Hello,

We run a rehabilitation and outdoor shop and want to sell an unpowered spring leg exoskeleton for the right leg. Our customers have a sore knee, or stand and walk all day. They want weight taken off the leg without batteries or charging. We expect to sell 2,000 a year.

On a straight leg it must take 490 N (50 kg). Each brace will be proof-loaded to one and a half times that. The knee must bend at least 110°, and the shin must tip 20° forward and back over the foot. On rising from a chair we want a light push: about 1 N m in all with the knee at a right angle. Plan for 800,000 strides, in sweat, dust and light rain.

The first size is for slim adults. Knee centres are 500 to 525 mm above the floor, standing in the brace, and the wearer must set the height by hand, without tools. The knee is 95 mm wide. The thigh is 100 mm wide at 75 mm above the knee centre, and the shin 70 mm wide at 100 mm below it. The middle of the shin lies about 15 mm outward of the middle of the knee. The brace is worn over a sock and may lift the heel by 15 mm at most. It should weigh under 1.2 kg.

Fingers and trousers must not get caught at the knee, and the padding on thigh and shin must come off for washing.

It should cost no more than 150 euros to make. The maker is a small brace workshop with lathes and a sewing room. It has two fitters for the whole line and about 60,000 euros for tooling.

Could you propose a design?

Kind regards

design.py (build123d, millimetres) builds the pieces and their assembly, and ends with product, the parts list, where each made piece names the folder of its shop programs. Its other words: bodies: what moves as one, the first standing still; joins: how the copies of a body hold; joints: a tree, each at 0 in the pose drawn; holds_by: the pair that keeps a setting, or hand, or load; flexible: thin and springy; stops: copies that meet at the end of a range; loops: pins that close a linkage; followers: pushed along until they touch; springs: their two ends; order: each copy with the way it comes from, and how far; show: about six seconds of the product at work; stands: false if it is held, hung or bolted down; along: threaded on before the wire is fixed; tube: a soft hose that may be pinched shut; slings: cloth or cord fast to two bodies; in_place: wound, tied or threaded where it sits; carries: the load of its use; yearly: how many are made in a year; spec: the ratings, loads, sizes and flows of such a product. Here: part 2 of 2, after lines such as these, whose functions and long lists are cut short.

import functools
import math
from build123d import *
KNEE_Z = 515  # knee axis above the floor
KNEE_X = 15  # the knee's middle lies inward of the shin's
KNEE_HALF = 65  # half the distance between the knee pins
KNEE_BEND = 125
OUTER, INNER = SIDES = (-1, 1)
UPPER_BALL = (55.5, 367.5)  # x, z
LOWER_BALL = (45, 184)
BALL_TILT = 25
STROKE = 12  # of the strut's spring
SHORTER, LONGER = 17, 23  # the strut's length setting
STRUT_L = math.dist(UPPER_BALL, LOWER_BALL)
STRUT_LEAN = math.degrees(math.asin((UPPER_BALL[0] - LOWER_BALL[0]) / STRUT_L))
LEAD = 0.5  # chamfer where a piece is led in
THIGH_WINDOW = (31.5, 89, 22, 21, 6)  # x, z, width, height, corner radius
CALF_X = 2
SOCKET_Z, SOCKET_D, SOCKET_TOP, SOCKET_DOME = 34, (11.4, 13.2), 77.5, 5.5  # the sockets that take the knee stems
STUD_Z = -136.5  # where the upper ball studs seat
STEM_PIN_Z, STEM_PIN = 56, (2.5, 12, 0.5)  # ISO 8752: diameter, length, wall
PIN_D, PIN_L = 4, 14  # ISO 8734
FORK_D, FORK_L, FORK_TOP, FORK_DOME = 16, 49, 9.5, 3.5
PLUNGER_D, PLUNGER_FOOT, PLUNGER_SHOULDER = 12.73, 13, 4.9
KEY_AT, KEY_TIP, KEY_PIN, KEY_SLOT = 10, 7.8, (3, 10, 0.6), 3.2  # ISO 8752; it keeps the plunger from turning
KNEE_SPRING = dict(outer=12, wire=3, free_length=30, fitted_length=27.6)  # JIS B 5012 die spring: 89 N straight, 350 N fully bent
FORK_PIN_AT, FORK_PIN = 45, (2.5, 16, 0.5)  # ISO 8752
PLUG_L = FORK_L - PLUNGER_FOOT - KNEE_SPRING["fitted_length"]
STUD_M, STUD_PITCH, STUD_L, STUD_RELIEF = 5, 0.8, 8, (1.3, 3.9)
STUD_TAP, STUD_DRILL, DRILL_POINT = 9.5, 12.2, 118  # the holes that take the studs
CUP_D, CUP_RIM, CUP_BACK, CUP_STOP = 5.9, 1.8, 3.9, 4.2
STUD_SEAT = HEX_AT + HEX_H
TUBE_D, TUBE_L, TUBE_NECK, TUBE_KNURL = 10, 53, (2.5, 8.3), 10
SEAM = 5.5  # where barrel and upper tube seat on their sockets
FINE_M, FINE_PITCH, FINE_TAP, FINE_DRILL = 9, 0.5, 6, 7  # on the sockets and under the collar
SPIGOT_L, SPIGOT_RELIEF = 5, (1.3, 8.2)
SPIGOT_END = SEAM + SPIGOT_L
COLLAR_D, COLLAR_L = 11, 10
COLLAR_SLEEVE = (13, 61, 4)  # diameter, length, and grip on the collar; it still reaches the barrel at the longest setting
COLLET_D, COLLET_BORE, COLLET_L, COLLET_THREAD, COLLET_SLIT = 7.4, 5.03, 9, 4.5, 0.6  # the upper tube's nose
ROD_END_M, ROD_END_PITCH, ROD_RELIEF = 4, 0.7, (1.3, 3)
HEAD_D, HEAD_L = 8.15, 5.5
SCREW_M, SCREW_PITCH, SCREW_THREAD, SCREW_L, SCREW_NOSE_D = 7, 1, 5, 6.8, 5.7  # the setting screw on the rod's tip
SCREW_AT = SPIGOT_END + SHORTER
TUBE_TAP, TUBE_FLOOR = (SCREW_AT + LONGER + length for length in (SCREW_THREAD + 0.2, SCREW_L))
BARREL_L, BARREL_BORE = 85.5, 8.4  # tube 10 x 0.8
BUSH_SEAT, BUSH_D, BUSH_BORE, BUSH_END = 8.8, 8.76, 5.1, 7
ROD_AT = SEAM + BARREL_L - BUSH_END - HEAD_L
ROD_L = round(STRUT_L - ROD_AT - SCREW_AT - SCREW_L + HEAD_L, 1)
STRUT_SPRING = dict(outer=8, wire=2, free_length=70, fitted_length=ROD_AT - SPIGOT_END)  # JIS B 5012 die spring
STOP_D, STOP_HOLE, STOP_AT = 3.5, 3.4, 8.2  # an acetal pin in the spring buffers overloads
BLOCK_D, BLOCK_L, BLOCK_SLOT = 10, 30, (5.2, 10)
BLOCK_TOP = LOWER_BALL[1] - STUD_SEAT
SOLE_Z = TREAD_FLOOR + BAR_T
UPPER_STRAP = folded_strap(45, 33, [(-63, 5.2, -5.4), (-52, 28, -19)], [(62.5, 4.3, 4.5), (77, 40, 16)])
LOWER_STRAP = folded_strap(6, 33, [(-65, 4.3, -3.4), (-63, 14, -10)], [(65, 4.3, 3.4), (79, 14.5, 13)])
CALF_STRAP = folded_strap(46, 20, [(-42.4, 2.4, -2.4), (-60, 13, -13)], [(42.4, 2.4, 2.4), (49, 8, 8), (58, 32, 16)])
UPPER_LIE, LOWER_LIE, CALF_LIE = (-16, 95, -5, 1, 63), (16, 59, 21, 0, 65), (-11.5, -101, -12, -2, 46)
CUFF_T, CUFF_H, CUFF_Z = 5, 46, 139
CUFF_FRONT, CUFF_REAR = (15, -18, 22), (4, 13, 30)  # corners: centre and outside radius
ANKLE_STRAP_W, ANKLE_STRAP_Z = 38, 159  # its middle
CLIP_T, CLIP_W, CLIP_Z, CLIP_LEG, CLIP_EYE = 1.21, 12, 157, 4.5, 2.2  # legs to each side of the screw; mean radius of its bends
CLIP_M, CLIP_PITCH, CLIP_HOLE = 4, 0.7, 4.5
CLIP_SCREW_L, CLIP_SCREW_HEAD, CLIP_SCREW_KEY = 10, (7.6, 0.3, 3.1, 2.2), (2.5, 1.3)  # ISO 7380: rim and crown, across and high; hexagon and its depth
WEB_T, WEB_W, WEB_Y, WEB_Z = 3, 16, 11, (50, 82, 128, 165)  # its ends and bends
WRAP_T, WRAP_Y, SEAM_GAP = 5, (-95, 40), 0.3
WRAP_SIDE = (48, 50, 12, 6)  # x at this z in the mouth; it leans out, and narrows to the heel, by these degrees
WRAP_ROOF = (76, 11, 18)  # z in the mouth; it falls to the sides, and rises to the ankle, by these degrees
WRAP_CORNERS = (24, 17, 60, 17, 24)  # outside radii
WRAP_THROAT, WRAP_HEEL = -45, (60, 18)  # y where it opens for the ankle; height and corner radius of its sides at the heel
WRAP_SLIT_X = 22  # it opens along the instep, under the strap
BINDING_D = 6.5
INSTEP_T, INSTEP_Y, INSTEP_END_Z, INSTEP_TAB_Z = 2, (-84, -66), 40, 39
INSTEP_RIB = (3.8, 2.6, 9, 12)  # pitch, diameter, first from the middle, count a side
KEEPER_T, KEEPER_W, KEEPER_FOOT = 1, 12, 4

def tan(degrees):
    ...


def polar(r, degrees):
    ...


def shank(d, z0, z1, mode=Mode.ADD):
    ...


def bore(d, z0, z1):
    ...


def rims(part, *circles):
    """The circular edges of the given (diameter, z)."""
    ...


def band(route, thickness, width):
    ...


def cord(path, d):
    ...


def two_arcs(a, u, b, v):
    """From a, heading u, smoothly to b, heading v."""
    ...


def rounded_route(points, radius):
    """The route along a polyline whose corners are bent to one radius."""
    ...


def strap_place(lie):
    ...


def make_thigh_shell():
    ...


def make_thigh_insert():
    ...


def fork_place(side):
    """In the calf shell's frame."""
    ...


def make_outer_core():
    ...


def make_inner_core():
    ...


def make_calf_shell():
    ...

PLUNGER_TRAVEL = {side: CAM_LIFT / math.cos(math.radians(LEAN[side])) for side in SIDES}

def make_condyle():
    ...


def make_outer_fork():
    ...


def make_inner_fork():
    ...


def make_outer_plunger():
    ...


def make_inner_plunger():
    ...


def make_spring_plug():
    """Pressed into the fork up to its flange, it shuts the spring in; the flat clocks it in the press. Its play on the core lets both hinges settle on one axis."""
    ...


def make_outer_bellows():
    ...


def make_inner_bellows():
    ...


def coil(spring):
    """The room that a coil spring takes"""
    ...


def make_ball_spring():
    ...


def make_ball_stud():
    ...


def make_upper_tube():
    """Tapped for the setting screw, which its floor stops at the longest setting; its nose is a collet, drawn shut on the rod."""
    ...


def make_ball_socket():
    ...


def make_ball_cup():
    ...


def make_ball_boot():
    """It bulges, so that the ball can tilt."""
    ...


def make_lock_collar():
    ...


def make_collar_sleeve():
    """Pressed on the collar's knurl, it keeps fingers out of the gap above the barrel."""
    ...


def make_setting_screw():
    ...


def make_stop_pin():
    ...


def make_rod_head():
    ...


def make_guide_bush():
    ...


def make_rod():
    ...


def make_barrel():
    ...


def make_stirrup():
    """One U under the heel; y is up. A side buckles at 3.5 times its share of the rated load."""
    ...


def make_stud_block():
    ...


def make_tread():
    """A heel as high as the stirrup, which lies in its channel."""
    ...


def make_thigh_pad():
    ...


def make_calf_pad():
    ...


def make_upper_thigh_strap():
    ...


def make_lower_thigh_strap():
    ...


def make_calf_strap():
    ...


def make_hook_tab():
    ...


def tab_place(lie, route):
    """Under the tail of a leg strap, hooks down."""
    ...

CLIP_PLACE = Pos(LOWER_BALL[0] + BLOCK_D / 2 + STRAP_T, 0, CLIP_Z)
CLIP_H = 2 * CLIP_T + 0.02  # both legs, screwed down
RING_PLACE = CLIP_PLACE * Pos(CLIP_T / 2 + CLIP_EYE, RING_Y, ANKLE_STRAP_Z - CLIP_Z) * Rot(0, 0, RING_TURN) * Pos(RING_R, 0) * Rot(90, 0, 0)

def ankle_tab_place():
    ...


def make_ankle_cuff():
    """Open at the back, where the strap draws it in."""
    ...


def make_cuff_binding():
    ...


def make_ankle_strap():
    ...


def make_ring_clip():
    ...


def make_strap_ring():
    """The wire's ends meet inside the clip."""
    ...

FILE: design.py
def wrap_facets():
    """The foot wrap's outside: sole, inner side, the two slopes of the instep, outer side."""
    x, z, lean, narrow = WRAP_SIDE
    top, fall, rise = WRAP_ROOF
    flank = lambda s: Plane((s * x, WRAP_Y[0], z), z_dir=(s, tan(narrow), -tan(lean)))
    roof = lambda s: Plane((0, WRAP_Y[0], top), z_dir=(s * tan(fall), -tan(rise), 1))
    return [Plane((0, 0, SOLE_Z), z_dir=(0, 0, -1)), flank(1), roof(1), roof(-1), flank(-1)]


def foot_last(grow, y0, y1):
    """The wrapped foot as a solid from y0 to y1, so much larger all round."""
    with BuildPart() as last:
        with Locations((0, sum(WRAP_Y) / 2, 0)):
            Box(300, WRAP_Y[1] - WRAP_Y[0] + 12, 300)
        facets = [f.offset(grow) for f in wrap_facets()]
        for facet in facets:
            split(bisect_by=facet, keep=Keep.BOTTOM)
        for a, b, r in zip(facets, facets[1:] + facets[:1], WRAP_CORNERS):
            fillet(min(last.edges(), key=lambda e: sum(abs(f.to_local_coords(e @ 0.5).Z) for f in (a, b))), r + grow)
        with Locations((0, (y0 + y1) / 2, 0)):
            Box(300, y1 - y0, 300, mode=Mode.INTERSECT)
    return last.part


def wrap_skin():
    """The wrap's outside: over the instep ahead of the shin, and open behind it for ankle and heel."""
    (front, rear), (heel_z, corner), (top, fall, rise) = WRAP_Y, WRAP_HEEL, WRAP_ROOF
    throat, heel = Vector(WRAP_THROAT, top + (WRAP_THROAT - front) * tan(rise)), Vector(rear, heel_z)
    with BuildPart() as kept:
        with BuildSketch(Plane.YZ) as outline:
            Polygon((front, 0), (rear, 0), heel, heel + (throat - heel) * ((rear - front) / (rear - WRAP_THROAT)), align=None)
            fillet(outline.vertices().sort_by_distance(heel)[0], corner)
        extrude(amount=100, both=True)
        with Locations(Pos(WRAP_SLIT_X, front, top - WRAP_SLIT_X * tan(fall)) * Rot(rise, fall, 0)):
            Box(SEAM_GAP, 200, 4 * WRAP_T, mode=Mode.SUBTRACT)
    sleeve = Shell([f for f in foot_last(0, front - 5, rear + 5).faces() if abs(f.normal_at().Y) < 0.9])
    return Shell((sleeve & kept.part).faces())


def make_foot_wrap():
    with BuildPart() as wrap:
        add(Solid.thicken(wrap_skin(), -WRAP_T))
    return wrap.part


def wrap_binding(end, d):
    """Piping along the wrap's mouth (0) or its opening (1), from one side of the slit round to the other."""
    skin = wrap_skin()
    edges = [e for f in skin.faces() for e in f.edges()]
    rim = ShapeList(e for e in edges if edges.count(e) == 1)
    slit = rim.filter_by(GeomType.LINE).filter_by(lambda e: abs(e.center().X - WRAP_SLIT_X) < 2 and abs((e % 0).Y) > 0.5 and e.center().Z > WRAP_HEEL[0])

    def beside(edge, share):
        spot = edge @ share
        normal = skin.faces().sort_by_distance(spot)[0].normal_at(spot)
        return max((spot + normal.cross(edge % share) * (side * d / 3) for side in SIDES), key=skin.distance_to) - normal * (WRAP_T / 2)

    path = []
    for edge in Wire.combine(rim - slit).sort_by(Axis.Y)[end].order_edges():
        a, b = beside(edge, 0), beside(edge, 1)
        path += [Edge.make_line(a, b)] if edge.geom_type == GeomType.LINE else two_arcs(a, edge % 0, b, edge % 1)
    return cord(Wire(path), d)


def make_rim_binding():
    return wrap_binding(0, BINDING_D)


def make_heel_binding():
    return wrap_binding(1, WRAP_T)


def instep_tab_place():
    """Across the instep strap's free end, on the wrap's outer side."""
    flank, y = wrap_facets()[-1], sum(INSTEP_Y) / 2
    return Plane(flank.intersect(Axis((0, y, INSTEP_TAB_Z), (1, 0, 0))), x_dir=flank.z_dir.cross(Vector(0, 0, 1)), z_dir=flank.z_dir).location


def instep_line(y):
    """Over the instep from its crown to the inner side, just under the strap's face."""
    section = foot_last(INSTEP_T - 0.1, y, 0).faces().sort_by(Axis.Y)[0].outer_wire()
    over = [p for p in section.positions([k / 150 for k in range(150)]) if p.X > 1 and p.Z > INSTEP_END_Z]
    return Edge.make_spline([Vector(0, y, section.bounding_box().max.Z), *sorted(over, key=lambda p: -p.Z)])


def make_instep_strap():
    """Sewn to the wrap at its inner end; it runs over the slit and through the keeper, and lets the wrap out by 50 mm."""
    pitch, d, first, count = INSTEP_RIB
    front, rear = instep_line(INSTEP_Y[0] + 1), instep_line(INSTEP_Y[1] - 1)
    with BuildPart() as ribs:
        for share in ((first + k * pitch) / front.length for k in range(count)):
            along = rear @ share - front @ share
            with Locations(Plane(front @ share, x_dir=along.cross(front % share), z_dir=along)):
                shank(d, 0, along.length)
        mirror(about=Plane.YZ)
    with BuildPart() as strap:
        add(foot_last(INSTEP_T, *INSTEP_Y))
        add(foot_last(0, *WRAP_Y), mode=Mode.SUBTRACT)
        split(bisect_by=Plane.XY.offset(INSTEP_END_Z))
        add(ribs.part)
        add(make_hook_tab().moved(instep_tab_place()), mode=Mode.SUBTRACT)
    return strap.part


KEEPER_HALF = (INSTEP_Y[1] - INSTEP_Y[0]) / 2 + 1
KEEPER_ROUTE = rounded_route([(s * x, y + KEEPER_T / 2) for s in SIDES for x, y in ((KEEPER_HALF, INSTEP_T), (KEEPER_HALF + 2, 0), (KEEPER_HALF + 1 + KEEPER_FOOT, 0))[::s]], 1.5 * KEEPER_T)


def keeper_place():
    y = sum(INSTEP_Y) / 2
    return Pos(0, y, foot_last(0, WRAP_Y[0], y).bounding_box().max.Z) * Rot(WRAP_ROOF[2], 0, 0) * Plane.YZ.location


def make_strap_keeper():
    return band(KEEPER_ROUTE, KEEPER_T, KEEPER_W)


def web_route():
    """From inside the foot wrap's side up to the cuff, as (distance out, z) square to that side."""
    x, z, lean, narrow = WRAP_SIDE
    out = polar(1, narrow)
    on_wrap = lambda h: (out.dot(Vector(x + (h - z) * tan(lean), WRAP_Y[0])) - (WRAP_T + WEB_T / 2) * math.hypot(1, tan(lean)), h)
    on_cuff = lambda h: (out.dot(Vector(CUFF_REAR[:2])) + CUFF_REAR[2] + WEB_T / 2, h)
    return rounded_route([*map(on_wrap, WEB_Z[:2]), *map(on_cuff, WEB_Z[2:])], 20)


def web_place(side):
    narrow = WRAP_SIDE[3]
    along = (WEB_Y - web_route()[0][-1][0] * math.sin(math.radians(narrow))) / math.cos(math.radians(narrow))
    return Rot(0, 0, 90 - side * (90 - narrow)) * Pos(0, side * along, 0) * Rot(90, 0, 0)


def make_side_web():
    return band(web_route(), WEB_T, WEB_W)


# ---- Bought
def dowel(d, length):
    with BuildPart() as pin:
        shank(d, 0, length)
        chamfer(pin.edges().filter_by(GeomType.CIRCLE), d / 10)
    return pin.part


def make_knee_pin():
    return dowel(PIN_D, PIN_L)


def make_knee_spring():
    return coil(KNEE_SPRING)


def make_strut_spring():
    return coil(STRUT_SPRING)


def spring_pin(d, length, wall):
    with BuildPart() as pin:
        Cylinder(d / 2, length)
        chamfer(pin.edges().filter_by(GeomType.CIRCLE), wall / 2)
        bore(d - 2 * wall, -length, length)
        with Locations((0, -d / 2, 0)):
            Box(0.12 * d, d, length, mode=Mode.SUBTRACT)
    return pin.part


def make_stem_pin():
    return spring_pin(*STEM_PIN)


def make_fork_pin():
    return spring_pin(*FORK_PIN)


def make_key_pin():
    return spring_pin(*KEY_PIN)


def make_clip_screw():
    (d, rim, crown, height), (key, depth) = CLIP_SCREW_HEAD, CLIP_SCREW_KEY
    with BuildPart() as screw:
        with BuildSketch(Plane.XZ):
            with BuildLine():
                Polyline((crown / 2, height), (0, height), (0, 0), (d / 2, 0), (d / 2, rim))
                RadiusArc((d / 2, rim), (crown / 2, height), -d / 2)
            make_face()
        revolve()
        shank(CLIP_M, 0, -CLIP_SCREW_L)
        chamfer(rims(screw, (CLIP_M, -CLIP_SCREW_L)), LEAD)
        with BuildSketch(Plane.XY.offset(height)):
            RegularPolygon(key / 2, 6, major_radius=False)
        extrude(amount=-depth, mode=Mode.SUBTRACT)
    return screw.part


# ---- Where things stand; of each pair, copy 1 is the outer and copy 2 the inner
THIGH, CALF = Pos(KNEE_X, 0, KNEE_Z), Pos(CALF_X, 0, KNEE_Z)
KNEES = [THIGH * Pos(side * KNEE_HALF, 0, 0) for side in SIDES]
FORKS = [CALF * fork_place(side) for side in SIDES]
LOWER_STUDS = [Pos(side * LOWER_BALL[0], 0, LOWER_BALL[1]) for side in SIDES]
UPPER_STUDS = [Pos(side * UPPER_BALL[0], 0, UPPER_BALL[1]) * Rot(180, 0, 0) for side in SIDES]
STRUTS = [stud * Rot(0, side * STRUT_LEAN, 0) for side, stud in zip(SIDES, LOWER_STUDS)]
TUBES = [strut * Pos(0, 0, STRUT_L) * Rot(180, 0, 0) for strut in STRUTS]
TABS = {"Instep": instep_tab_place(), "Ankle": ankle_tab_place(), "Calf": CALF * tab_place(CALF_LIE, CALF_STRAP),
        "Lower thigh": THIGH * tab_place(LOWER_LIE, LOWER_STRAP), "Upper thigh": THIGH * tab_place(UPPER_LIE, UPPER_STRAP)}


def copies(piece, places, z=0, turn=(0, 0, 0)):
    return [place * Location((0, 0, z), turn) * piece for place in places]


if __name__ == "__main__":
    assembly = Compound(children=[
        Rot(90, 0, 0) * make_stirrup(),  # Stirrup-1
        Location() * make_tread(),  # Tread-1
        *copies(make_stud_block(), LOWER_STUDS, -STUD_SEAT),  # Stud block
        Location() * make_foot_wrap(),  # Foot wrap-1
        Location() * make_rim_binding(),  # Rim binding-1
        Location() * make_heel_binding(),  # Heel binding-1
        Location() * make_instep_strap(),  # Instep strap-1
        keeper_place() * make_strap_keeper(),  # Strap keeper-1
        *copies(make_side_web(), [web_place(side) for side in SIDES]),  # Side web
        Pos(0, 0, CUFF_Z + CUFF_H / 2) * make_ankle_cuff(),  # Ankle cuff-1
        *copies(make_cuff_binding(), [Pos(0, 0, z) for z in (-CUFF_T / 3, CUFF_H + CUFF_T / 3)], CUFF_Z),  # Cuff binding
        Pos(0, 0, ANKLE_STRAP_Z) * make_ankle_strap(),  # Ankle strap-1
        RING_PLACE * make_strap_ring(),  # Strap ring-1
        CLIP_PLACE * make_ring_clip(),  # Ring clip-1
        CLIP_PLACE * Pos(CLIP_H, 0, 0) * Rot(0, 90, 0) * make_clip_screw(),  # Clip screw-1
        *copies(make_hook_tab(), TABS.values()),  # Hook tab
        *copies(make_ball_stud(), LOWER_STUDS + UPPER_STUDS, 0, (0, 0, 90)),  # Ball stud
        *copies(make_ball_cup(), STRUTS + TUBES),  # Ball cup
        *copies(make_ball_spring(), STRUTS + TUBES, CUP_BACK),  # Ball spring
        *copies(make_ball_socket(), STRUTS + TUBES),  # Ball socket
        *copies(make_ball_boot(), LOWER_STUDS + UPPER_STUDS),  # Ball boot
        *copies(make_stop_pin(), STRUTS, STOP_AT),  # Stop pin
        *copies(make_strut_spring(), STRUTS, SPIGOT_END),  # Strut spring
        *copies(make_barrel(), STRUTS, SEAM),  # Barrel
        *copies(make_guide_bush(), STRUTS, SEAM + BARREL_L - BUSH_END),  # Guide bush
        *copies(make_rod(), STRUTS, ROD_AT),  # Rod
        *copies(make_rod_head(), STRUTS, ROD_AT),  # Rod head
        *copies(make_lock_collar(), TUBES, TUBE_L),  # Lock collar
        *copies(make_collar_sleeve(), TUBES, TUBE_L + COLLAR_L - COLLAR_SLEEVE[2]),  # Collar sleeve
        *copies(make_upper_tube(), TUBES),  # Upper tube
        *copies(make_setting_screw(), TUBES, SCREW_AT),  # Setting screw
        CALF * make_calf_shell(),  # Calf shell-1
        CALF * make_outer_core(),  # Outer core-1
        CALF * make_inner_core(),  # Inner core-1
        CALF * make_calf_pad(),  # Calf pad-1
        CALF * strap_place(CALF_LIE) * make_calf_strap(),  # Calf strap-1
        *copies(make_spring_plug(), FORKS, -FORK_L),  # Spring plug
        *copies(make_knee_spring(), FORKS, PLUG_L - FORK_L),  # Knee spring
        *copies(make_fork_pin(), FORKS, -FORK_PIN_AT, (90, 0, 0)),  # Fork pin
        FORKS[0] * make_outer_fork(),  # Outer fork-1
        FORKS[1] * make_inner_fork(),  # Inner fork-1
        FORKS[0] * make_outer_plunger(),  # Outer plunger-1
        FORKS[1] * make_inner_plunger(),  # Inner plunger-1
        *copies(make_key_pin(), [fork * Pos(0, KEY_PIN[1] / 2 - KEY_TIP, 0) for fork in FORKS], -KEY_AT, (90, 0, 0)),  # Key pin
        FORKS[0] * make_outer_bellows(),  # Outer bellows-1
        FORKS[1] * make_inner_bellows(),  # Inner bellows-1
        *copies(make_knee_pin(), [knee * Rot(0, 90, 0) for knee in KNEES], -PIN_L / 2),  # Knee pin
        *copies(make_condyle(), KNEES),  # Condyle
        *copies(make_thigh_insert(), KNEES, SOCKET_Z),  # Thigh insert
        *copies(make_stem_pin(), KNEES, STEM_PIN_Z, (0, 90, 90)),  # Stem pin
        THIGH * make_thigh_shell(),  # Thigh shell-1
        THIGH * make_thigh_pad(),  # Thigh pad-1
        THIGH * strap_place(UPPER_LIE) * make_upper_thigh_strap(),  # Upper thigh strap-1
        THIGH * strap_place(LOWER_LIE) * make_lower_thigh_strap(),  # Lower thigh strap-1
    ])


# ---- The product
NAMES = ("outer", "inner")
X_AXIS, Z_AXIS = [1, 0, 0], [0, 0, 1]
SHELL_GREY, BOOT_GREY, PAD_GREY, STRAP_GREY, BLACK = "#667883 plastic", "#7b8e98 rubber", "#7d8180 fabric", "#606a67 fabric", "#141416 fabric"
BRIGHT = "polished stainless steel"
RELIEF = 490  # newtons off one straight leg, as rated
SETTING_RANGE = [360 * mm / SCREW_PITCH for mm in (-SHORTER, LONGER)]


def at(place, z=0):
    return list((place * Pos(0, 0, z)).position)


def way(place, z=1):
    return list(Plane(place).z_dir * z)


def thread(male, d, pitch, z0, z1, x=0):
    return {"male": male, "d": d, "pitch": pitch, "from": [x, 0, z0], "to": [x, 0, z1]}


def made(name, material, finish, **more):
    return {name: {"folder": name.lower().replace(" ", "_"), "material": material, "finish": finish, **more}}


def put(names, direction, travel):
    return {"put": names.split(", "), "from": list(direction), "travel": travel}


def ball_steps(n, out):
    """The ball is greased before the lip is rolled."""
    return [{"put": [f"Ball socket-{n}"]}, put(f"Ball spring-{n}", out, 15), put(f"Ball cup-{n}", out, 15), put(f"Ball stud-{n}", out, 6)]


def strut_steps(k):
    """Studs, setting screw, rod head and ball sockets go in with thread lock; the barrel's rim is rolled once the bush is in, and the collar's sleeve then comes up over the barrel."""
    n, up, down = k + 1, way(STRUTS[k]), way(STRUTS[k], -1)
    return [{"group": f"lower ball {n}", "steps": [*ball_steps(n, down), put(f"Stop pin-{n}", up, 15)]},
            {"group": f"upper ball {n}", "steps": ball_steps(n + 2, up)},
            {"group": f"strut {n}", "steps": [{"put": [f"Rod-{n}"]}, put(f"Setting screw-{n}", up, 15), put(f"Upper tube-{n}", down, 105), put(f"Lock collar-{n}", down, 60), put(f"Guide bush-{n}", down, 20),
                                              put(f"Rod head-{n}", down, 15), put(f"Barrel-{n}", down, 20), put(f"Collar sleeve-{n}", down, 125), put(f"Strut spring-{n}", down, 80), put(f"@lower ball {n}", down, 70), put(f"@upper ball {n}", up, 15),
                                              put(f"Ball boot-{n}", down, 25), put(f"Ball boot-{n + 2}", up, 25)]}]


def knee_steps(k):
    """A closed, greased unit: the key pin keeps the plunger in, and the pressed plug the spring."""
    n, side, down = k + 1, NAMES[k].title(), way(FORKS[k], -1)
    return {"group": f"knee {n}", "steps": [{"put": [f"{side} fork-1"]}, put(f"Condyle-{n}", (0, 0, 1), 25), put(f"Knee pin-{n}", X_AXIS, 25), put(f"{side} plunger-1", down, 55), put(f"Key pin-{n}", (0, -1, 0), 15),
                                            put(f"Knee spring-{n}", down, 45), put(f"Spring plug-{n}", down, 15)]}


def side_joints(k):
    name, strut = NAMES[k], STRUTS[k]
    # The wearer's shin steers the balls. They swivel all round, and tilt in a cone about the stud, off which each strut already leans
    return [{"name": f"{name} lower ball", "type": "ball", "on": "foot", "moves": f"{name} barrel", "at": at(strut), "axis": Z_AXIS, "range": [-BALL_TILT, BALL_TILT], "holds_by": "load"},
            {"name": f"{name} stroke", "type": "slide", "on": f"{name} barrel", "moves": f"{name} rod", "at": at(strut, SEAM + BARREL_L - BUSH_END / 2), "axis": way(strut, -1), "range": [0, STROKE]},
            # The spring's preload keeps the rod from turning in the barrel: one hand holds the barrel, the other turns the tube
            {"name": f"{name} length", "type": "screw", "on": f"{name} rod", "moves": f"{name} tube", "at": at(TUBES[k], SCREW_AT + SCREW_THREAD / 2), "axis": way(strut), "pitch": SCREW_PITCH, "range": SETTING_RANGE,
             "after": {f"{name} lock": -360}, "holds_by": [f"Upper tube-{k + 1}", f"Rod-{k + 1}"]},
            # One turn opens the collet; screwed further off, the collar stays on the rod
            {"name": f"{name} lock", "type": "screw", "on": f"{name} tube", "moves": f"{name} collar", "at": at(TUBES[k], TUBE_L + COLLET_THREAD / 2), "axis": way(strut), "pitch": FINE_PITCH, "range": [-360, 0],
             "holds_by": [f"Lock collar-{k + 1}", f"Upper tube-{k + 1}"]},
            {"name": f"{name} plunger", "type": "slide", "on": "calf", "moves": f"{name} plunger", "at": at(FORKS[k], -PLUNGER_FOOT), "axis": way(FORKS[k], -1), "range": [0, PLUNGER_TRAVEL[SIDES[k]]]}]


def both(**values):
    return {f"{name} {joint}": value for name in NAMES for joint, value in values.items()}


def gait(shin, calf, stroke, knee, seconds):
    return {"move": {**both(**{"lower ball.lean": shin}, stroke=stroke), "upper ball.lean": calf, "knee": knee}, "seconds": seconds}


product = {
    "name": "Passive spring leg exoskeleton",
    "yearly": 2000,
    "pieces": {
        **made("Thigh shell", "PA6-GF30", SHELL_GREY),
        **made("Calf shell", "PA6-GF30", SHELL_GREY),
        **made("Thigh insert", "stainless steel 303", "stainless steel"),
        **made("Outer core", "structural steel S355", "zinc steel", threads=[thread(False, STUD_M, STUD_PITCH, STUD_Z, STUD_Z + STUD_TAP, -UPPER_BALL[0] - CALF_X)]),
        **made("Inner core", "structural steel S355", "zinc steel", threads=[thread(False, STUD_M, STUD_PITCH, STUD_Z, STUD_Z + STUD_TAP, UPPER_BALL[0] - CALF_X)]),
        **made("Thigh pad", "foam", PAD_GREY),
        **made("Calf pad", "foam", PAD_GREY),
        **made("Upper thigh strap", "fabric", STRAP_GREY),
        **made("Lower thigh strap", "fabric", STRAP_GREY),
        **made("Calf strap", "fabric", STRAP_GREY),
        **made("Condyle", "stainless steel 420", BRIGHT),
        **made("Outer fork", "stainless steel 303", BRIGHT),
        **made("Inner fork", "stainless steel 303", BRIGHT),
        **made("Outer plunger", "tool steel O1", "polished steel"),
        **made("Inner plunger", "tool steel O1", "polished steel"),
        **made("Spring plug", "stainless steel 420", "stainless steel"),
        **made("Outer bellows", "silicone", BOOT_GREY),
        **made("Inner bellows", "silicone", BOOT_GREY),
        **made("Ball stud", "alloy steel 42CrMo4", "nickel", threads=[thread(True, STUD_M, STUD_PITCH, -STUD_SEAT - STUD_RELIEF[0], -STUD_SEAT - STUD_L)]),
        **made("Ball cup", "acetal (POM)", "white plastic"),
        **made("Ball spring", "stainless steel 304", "stainless steel"),
        **made("Ball boot", "silicone", BOOT_GREY),
        **made("Upper tube", "stainless steel 303", BRIGHT, threads=[thread(False, FINE_M, FINE_PITCH, SEAM, SEAM + FINE_TAP), thread(False, SCREW_M, SCREW_PITCH, SEAM + FINE_TAP, TUBE_TAP),
                                                                     thread(True, FINE_M, FINE_PITCH, TUBE_L + COLLET_THREAD, TUBE_L)]),
        **made("Lock collar", "stainless steel 303", "stainless steel", threads=[thread(False, FINE_M, FINE_PITCH, 0, FINE_TAP)]),
        **made("Collar sleeve", "acetal (POM)", SHELL_GREY),
        **made("Setting screw", "brass C360", "brass", threads=[thread(True, SCREW_M, SCREW_PITCH, 0, SCREW_THREAD), thread(False, ROD_END_M, ROD_END_PITCH, 0, SCREW_L)]),
        **made("Rod", "alloy steel 42CrMo4", "nickel", threads=[thread(True, ROD_END_M, ROD_END_PITCH, z, abs(z - HEAD_L + ROD_RELIEF[0])) for z in (0, ROD_L)]),
        **made("Rod head", "brass C360", "brass", threads=[thread(False, ROD_END_M, ROD_END_PITCH, 0, HEAD_L)]),
        **made("Guide bush", "acetal (POM)", "white plastic"),
        **made("Barrel", "stainless steel 304", BRIGHT, set=True, threads=[thread(False, FINE_M, FINE_PITCH, 0, FINE_TAP)]),
        **made("Stop pin", "acetal (POM)", "white plastic"),
        **made("Ball socket", "stainless steel 304", BRIGHT, set=True, threads=[thread(True, FINE_M, FINE_PITCH, SEAM + SPIGOT_RELIEF[0], SPIGOT_END)]),
        **made("Stud block", "mild steel S235", "black paint", threads=[thread(False, STUD_M, STUD_PITCH, 0, -STUD_TAP),
                                                                        {"male": False, "d": CLIP_M, "pitch": CLIP_PITCH, "from": [BLOCK_D / 2, 0, CLIP_Z - BLOCK_TOP], "to": [-BLOCK_D / 2, 0, CLIP_Z - BLOCK_TOP]}]),
        **made("Stirrup", "structural steel S355", "black paint"),
        **made("Tread", "rubber NR", "black rubber"),
        **made("Ankle cuff", "fabric", BLACK),
        **made("Ankle strap", "fabric", "#222424 fabric"),
        **made("Strap ring", "stainless steel 304", BRIGHT),
        **made("Ring clip", "stainless steel 304", BRIGHT),
        **made("Hook tab", "fabric", BLACK),
        **made("Side web", "fabric", BLACK),
        **made("Foot wrap", "fabric", BLACK),
        **made("Instep strap", "TPE", "#1c1c1e rubber"),
        **made("Strap keeper", "fabric", "#2c2e2e fabric"),
        "Rim binding": {"bought": "elastic piping cord 6.5 mm, by the metre", "material": "fabric", "finish": BLACK, "grams": 4},
        "Heel binding": {"bought": "soft piping cord 5 mm, by the metre", "material": "fabric", "finish": BLACK, "grams": 3},
        "Cuff binding": {"bought": "elastic piping cord 5 mm, by the metre", "material": "fabric", "finish": BLACK, "grams": 2},
        "Knee pin": {"bought": "hardened dowel pin 4 m6 x 14, steel, ISO 8734", "material": "hardened steel, 60 HRC", "finish": "ground steel", "grams": 1.38},
        "Knee spring": {"bought": "die spring JIS B 5012, medium load, 12 x 6, free length 30 mm, 37 N/mm", "material": "spring steel, chrome-silicon", "finish": "red paint", "grams": 10},
        "Strut spring": {"bought": "die spring JIS B 5012, extra heavy load, 8 x 4, free length 70 mm, 23.1 N/mm", "material": "spring steel, chrome-silicon", "finish": "brown paint", "grams": 12},
        "Stem pin": {"bought": "slotted spring pin ISO 8752 2.5 x 12, heavy duty, 4.38 kN", "material": "spring steel", "finish": "oiled spring steel", "grams": 0.28, "flexible": True},
        "Fork pin": {"bought": "slotted spring pin ISO 8752 2.5 x 16, heavy duty, 4.38 kN", "material": "spring steel", "finish": "oiled spring steel", "grams": 0.37, "flexible": True},
        "Key pin": {"bought": "slotted spring pin ISO 8752 3 x 10, heavy duty, 6.32 kN", "material": "spring steel", "finish": "oiled spring steel", "grams": 0.33, "flexible": True},
        "Clip screw": {"bought": "ISO7380 M4x10", "finish": "stainless steel"},
    },
    "bodies": {  # under load each ball pushes its cup 0.3 mm back to a shoulder, and the strap ring swings in its eye
        "foot": ["Stirrup-1"],
        **{f"{name} {body}": members for n, name in enumerate(NAMES, 1) for body, members in {
            "barrel": [f"{piece}-{n}" for piece in ("Barrel", "Ball socket", "Ball cup", "Ball spring", "Ball boot", "Stop pin", "Strut spring", "Guide bush")],
            "rod": [f"Rod-{n}", f"Rod head-{n}", f"Setting screw-{n}"],
            "collar": [f"Lock collar-{n}", f"Collar sleeve-{n}"],
            "tube": [f"Upper tube-{n}", f"Ball socket-{n + 2}", f"Ball cup-{n + 2}", f"Ball spring-{n + 2}", f"Ball boot-{n + 2}"],
            "plunger": [f"{name.title()} plunger-1", f"Key pin-{n}"]}.items()},
        "calf": ["Calf shell-1", "Calf pad-1", "Calf strap-1", "Hook tab-3", "Ball stud-3", "Ball stud-4", *(f"{name.title()} {piece}-1" for name in NAMES for piece in ("core", "fork", "bellows")),
                 *(f"{piece}-{n}" for n in (1, 2) for piece in ("Spring plug", "Knee spring", "Fork pin", "Knee pin"))],
        "thigh": ["Thigh shell-1", "Thigh pad-1", "Upper thigh strap-1", "Lower thigh strap-1", "Hook tab-4", "Hook tab-5", *(f"{piece}-{n}" for n in (1, 2) for piece in ("Condyle", "Thigh insert", "Stem pin"))],
    },
    "joins": [
        ["Tread-1", "Stirrup-1", "glue"], ["Foot wrap-1", "Tread-1", "glue"], ["Rim binding-1", "Foot wrap-1", "sew"], ["Heel binding-1", "Foot wrap-1", "sew"], ["Strap keeper-1", "Foot wrap-1", "sew"],
        ["Instep strap-1", "Foot wrap-1", "sew"],  # at its inner end only
        ["Ankle strap-1", "Ankle cuff-1", "sew"],  # across the front only
        *([f"Hook tab-{n}", f"{strap} strap-1", "sew"] for n, strap in enumerate(TABS, 1)),
        ["Strap ring-1", "Ring clip-1", "linked"],
        ["Thigh pad-1", "Thigh shell-1", "glue"], ["Calf pad-1", "Calf shell-1", "glue"],  # the pads cling to hook tape that is stuck in the shells
        # Each strap is looped round the bar behind its outer slot and sewn to itself
        ["Calf strap-1", "Calf shell-1", "tie"], ["Lower thigh strap-1", "Thigh shell-1", "tie"], ["Upper thigh strap-1", "Thigh shell-1", "tie"],
        *(join for n, name in enumerate(NAMES, 1) for join in (
            [f"Stud block-{n}", "Stirrup-1", "weld"], [f"Side web-{n}", "Foot wrap-1", "sew"], [f"Side web-{n}", "Ankle cuff-1", "sew"], [f"Cuff binding-{n}", "Ankle cuff-1", "sew"],
            [f"Collar sleeve-{n}", f"Lock collar-{n}", "press"], [f"Ball boot-{n}", f"Ball socket-{n}", "press"], [f"Ball boot-{n + 2}", f"Ball socket-{n + 2}", "press"],  # the boots grip the studs too
            [f"Stop pin-{n}", f"Ball socket-{n}", "press"], [f"Key pin-{n}", f"{name.title()} plunger-1", "press"], [f"Spring plug-{n}", f"{name.title()} fork-1", "press"],
            ["Calf shell-1", f"{name.title()} core-1", "overmould"], ["Thigh shell-1", f"Thigh insert-{n}", "overmould"],
            [f"Knee pin-{n}", f"{name.title()} fork-1", "press"], [f"Fork pin-{n}", f"{name.title()} fork-1", "press"], [f"Stem pin-{n}", f"Condyle-{n}", "press"],
            [f"{name.title()} bellows-1", f"{name.title()} fork-1", "press"])),  # it is stretched on, and grips the stem too
    ],
    "joints": [
        *side_joints(0), *side_joints(1),
        {"name": "upper ball", "type": "ball", "on": "outer tube", "moves": "calf", "at": at(TUBES[0]), "axis": Z_AXIS, "range": [-BALL_TILT, BALL_TILT], "holds_by": "load"},
        # Two hinges on one axis
        {"name": "knee", "type": "hinge", "on": "calf", "moves": "thigh", "at": at(THIGH), "axis": [-1, 0, 0], "range": [0, KNEE_BEND]},
    ],
    "loops": [{"between": ["inner tube", "calf"], "type": "ball", "at": at(TUBES[1]), "axis": Z_AXIS}],
    # Both hinges have the knee's two stops alike
    "stops": [{"joint": "knee", "at": 0, "between": ["Condyle-1", "Outer fork-1"]}, {"joint": "knee", "at": KNEE_BEND, "between": ["Condyle-1", "Outer fork-1"]},
              *(stop for n, name in enumerate(NAMES, 1) for stop in ({"joint": f"{name} stroke", "at": 0, "between": [f"Rod head-{n}", f"Guide bush-{n}"]},
                                                                     {"joint": f"{name} stroke", "at": STROKE, "between": [f"Rod-{n}", f"Stop pin-{n}"]},
                                                                     {"joint": f"{name} length", "at": SETTING_RANGE[0], "between": [f"Setting screw-{n}", f"Ball socket-{n + 2}"]},
                                                                     {"joint": f"{name} length", "at": SETTING_RANGE[1], "between": [f"Setting screw-{n}", f"Upper tube-{n}"]}))],
    "followers": [{"joint": f"{name} plunger", "between": [f"{name.title()} plunger-1", f"Condyle-{n}"], "toward": -1} for n, name in enumerate(NAMES, 1)],
    "springs": [spring for k, name in enumerate(NAMES) for spring in (
        {"copy": f"Knee spring-{k + 1}", "from": ["calf", at(FORKS[k], PLUG_L - FORK_L)], "to": [f"{name} plunger", at(FORKS[k], -PLUNGER_FOOT)]},
        {"copy": f"Strut spring-{k + 1}", "from": [f"{name} barrel", at(STRUTS[k], SPIGOT_END)], "to": [f"{name} rod", at(STRUTS[k], ROD_AT)]})],
    "slings": [sling for n, name in enumerate(NAMES, 1) for sling in (  # silicone that stretches and folds, and never stops the knee or a ball
        [f"{name.title()} bellows-1", "calf", "thigh"], [f"Ball boot-{n}", f"{name} barrel", "foot"], [f"Ball boot-{n + 2}", f"{name} tube", "calf"])],
    "order": [
        {"put": ["Stirrup-1"]}, put("Stud block-1, Stud block-2", (0, 0, 1), 20),
        put("Tread-1", (0, 0, -1), 10),
        *strut_steps(0), *strut_steps(1), put("@strut 1", (0, 0, 1), 20), put("@strut 2", (0, 0, 1), 20),
        knee_steps(0), knee_steps(1),
        # Each shell is moulded round its steel
        {"group": "thigh", "steps": [{"put": ["Thigh insert-1", "Thigh insert-2"]}, put("Thigh shell-1", (0, 0, 1), 40)]},
        {"group": "brace", "steps": [
            {"put": ["Outer core-1", "Inner core-1"]}, put("Calf shell-1", (0, -1, 0), 30),
            *(step for k, name in enumerate(NAMES) for step in (put(f"@knee {k + 1}", way(FORKS[k]), 20), put(f"Fork pin-{k + 1}", (0, 1, 0), 25),
                                                                put(f"{name.title()} bellows-1", way(FORKS[k]), 115))),
            put("@thigh", (0, 0, 1), 35), put("Stem pin-1", (-1, 0, 0), 20), put("Stem pin-2", X_AXIS, 20)]},
        put("@brace", (0, 0, 1), 20),  # the studs turn in their sockets, and are screwed home by their hexagons
        {"group": "cuff", "steps": [{"put": ["Ankle cuff-1"]}, put("Cuff binding-1", (0, 0, -1), 10), put("Cuff binding-2", (0, 0, 1), 10)]},
        {"group": "ankle", "steps": [{"put": ["Foot wrap-1"]}, put("Rim binding-1", (0, -1, 0), 20), put("Heel binding-1", (0, 1, 1), 20), put("Hook tab-1", (-1, 0, 0), 20), put("Instep strap-1", (0, 0, 1), 60),
                                     put("Strap keeper-1", (0, 0, 1), 20), put("Side web-1", X_AXIS, 20), put("Side web-2", (-1, 0, 0), 20), put("@cuff", (0, -1, 0), 80)]},
        put("@ankle", (0, -1, 0), 100),
        # Each strap has its hook tab sewn on before it is threaded
        {"put": ["Ankle strap-1"], "in_place": "wound"}, *({"put": [f"{strap} strap-1"], "in_place": "threaded"} for strap in ("Calf", "Lower thigh", "Upper thigh")),
        put("Hook tab-2", (0, 0, -1), 45), *(put(f"Hook tab-{n}", -Plane(tab).y_dir, 30) for n, tab in enumerate(TABS.values(), 1) if n > 2),
        {"put": ["Strap ring-1"], "along": "Ankle strap-1"}, {"put": ["Ring clip-1"], "along": "Strap ring-1"}, put("Clip screw-1", X_AXIS, 20),
        put("Calf pad-1", (0, 1, 0), 20), put("Thigh pad-1", (0, 1, 0), 20),
    ],
    "show": [
        gait(shin=12, calf=3, stroke=3, knee=4, seconds=0.8),  # heel strike
        gait(shin=-6, calf=-2, stroke=9, knee=20, seconds=0.9),  # the weight comes on
        gait(shin=-20, calf=-8, stroke=1, knee=55, seconds=1),  # push-off
        gait(shin=0, calf=0, stroke=1, knee=5, seconds=0.8),  # the leg swings through
        gait(shin=-22, calf=-10, stroke=STROKE - 1, knee=115, seconds=1.4),  # squat
        gait(shin=0, calf=0, stroke=0, knee=0, seconds=1.4),  # the springs help to rise
    ],
    "carries": [{"on": ["Thigh shell-1"], "newtons": RELIEF}],
    "stands": False,  # it is worn
    "spec": {"grams": 1020,
             "loads": [{"on": "Thigh shell-1", "newtons": RELIEF, "way": [0, 0, -1], "at": [0, 0, KNEE_Z + THIGH_WINDOW[1]]}]},  # down the middle of the leg
}
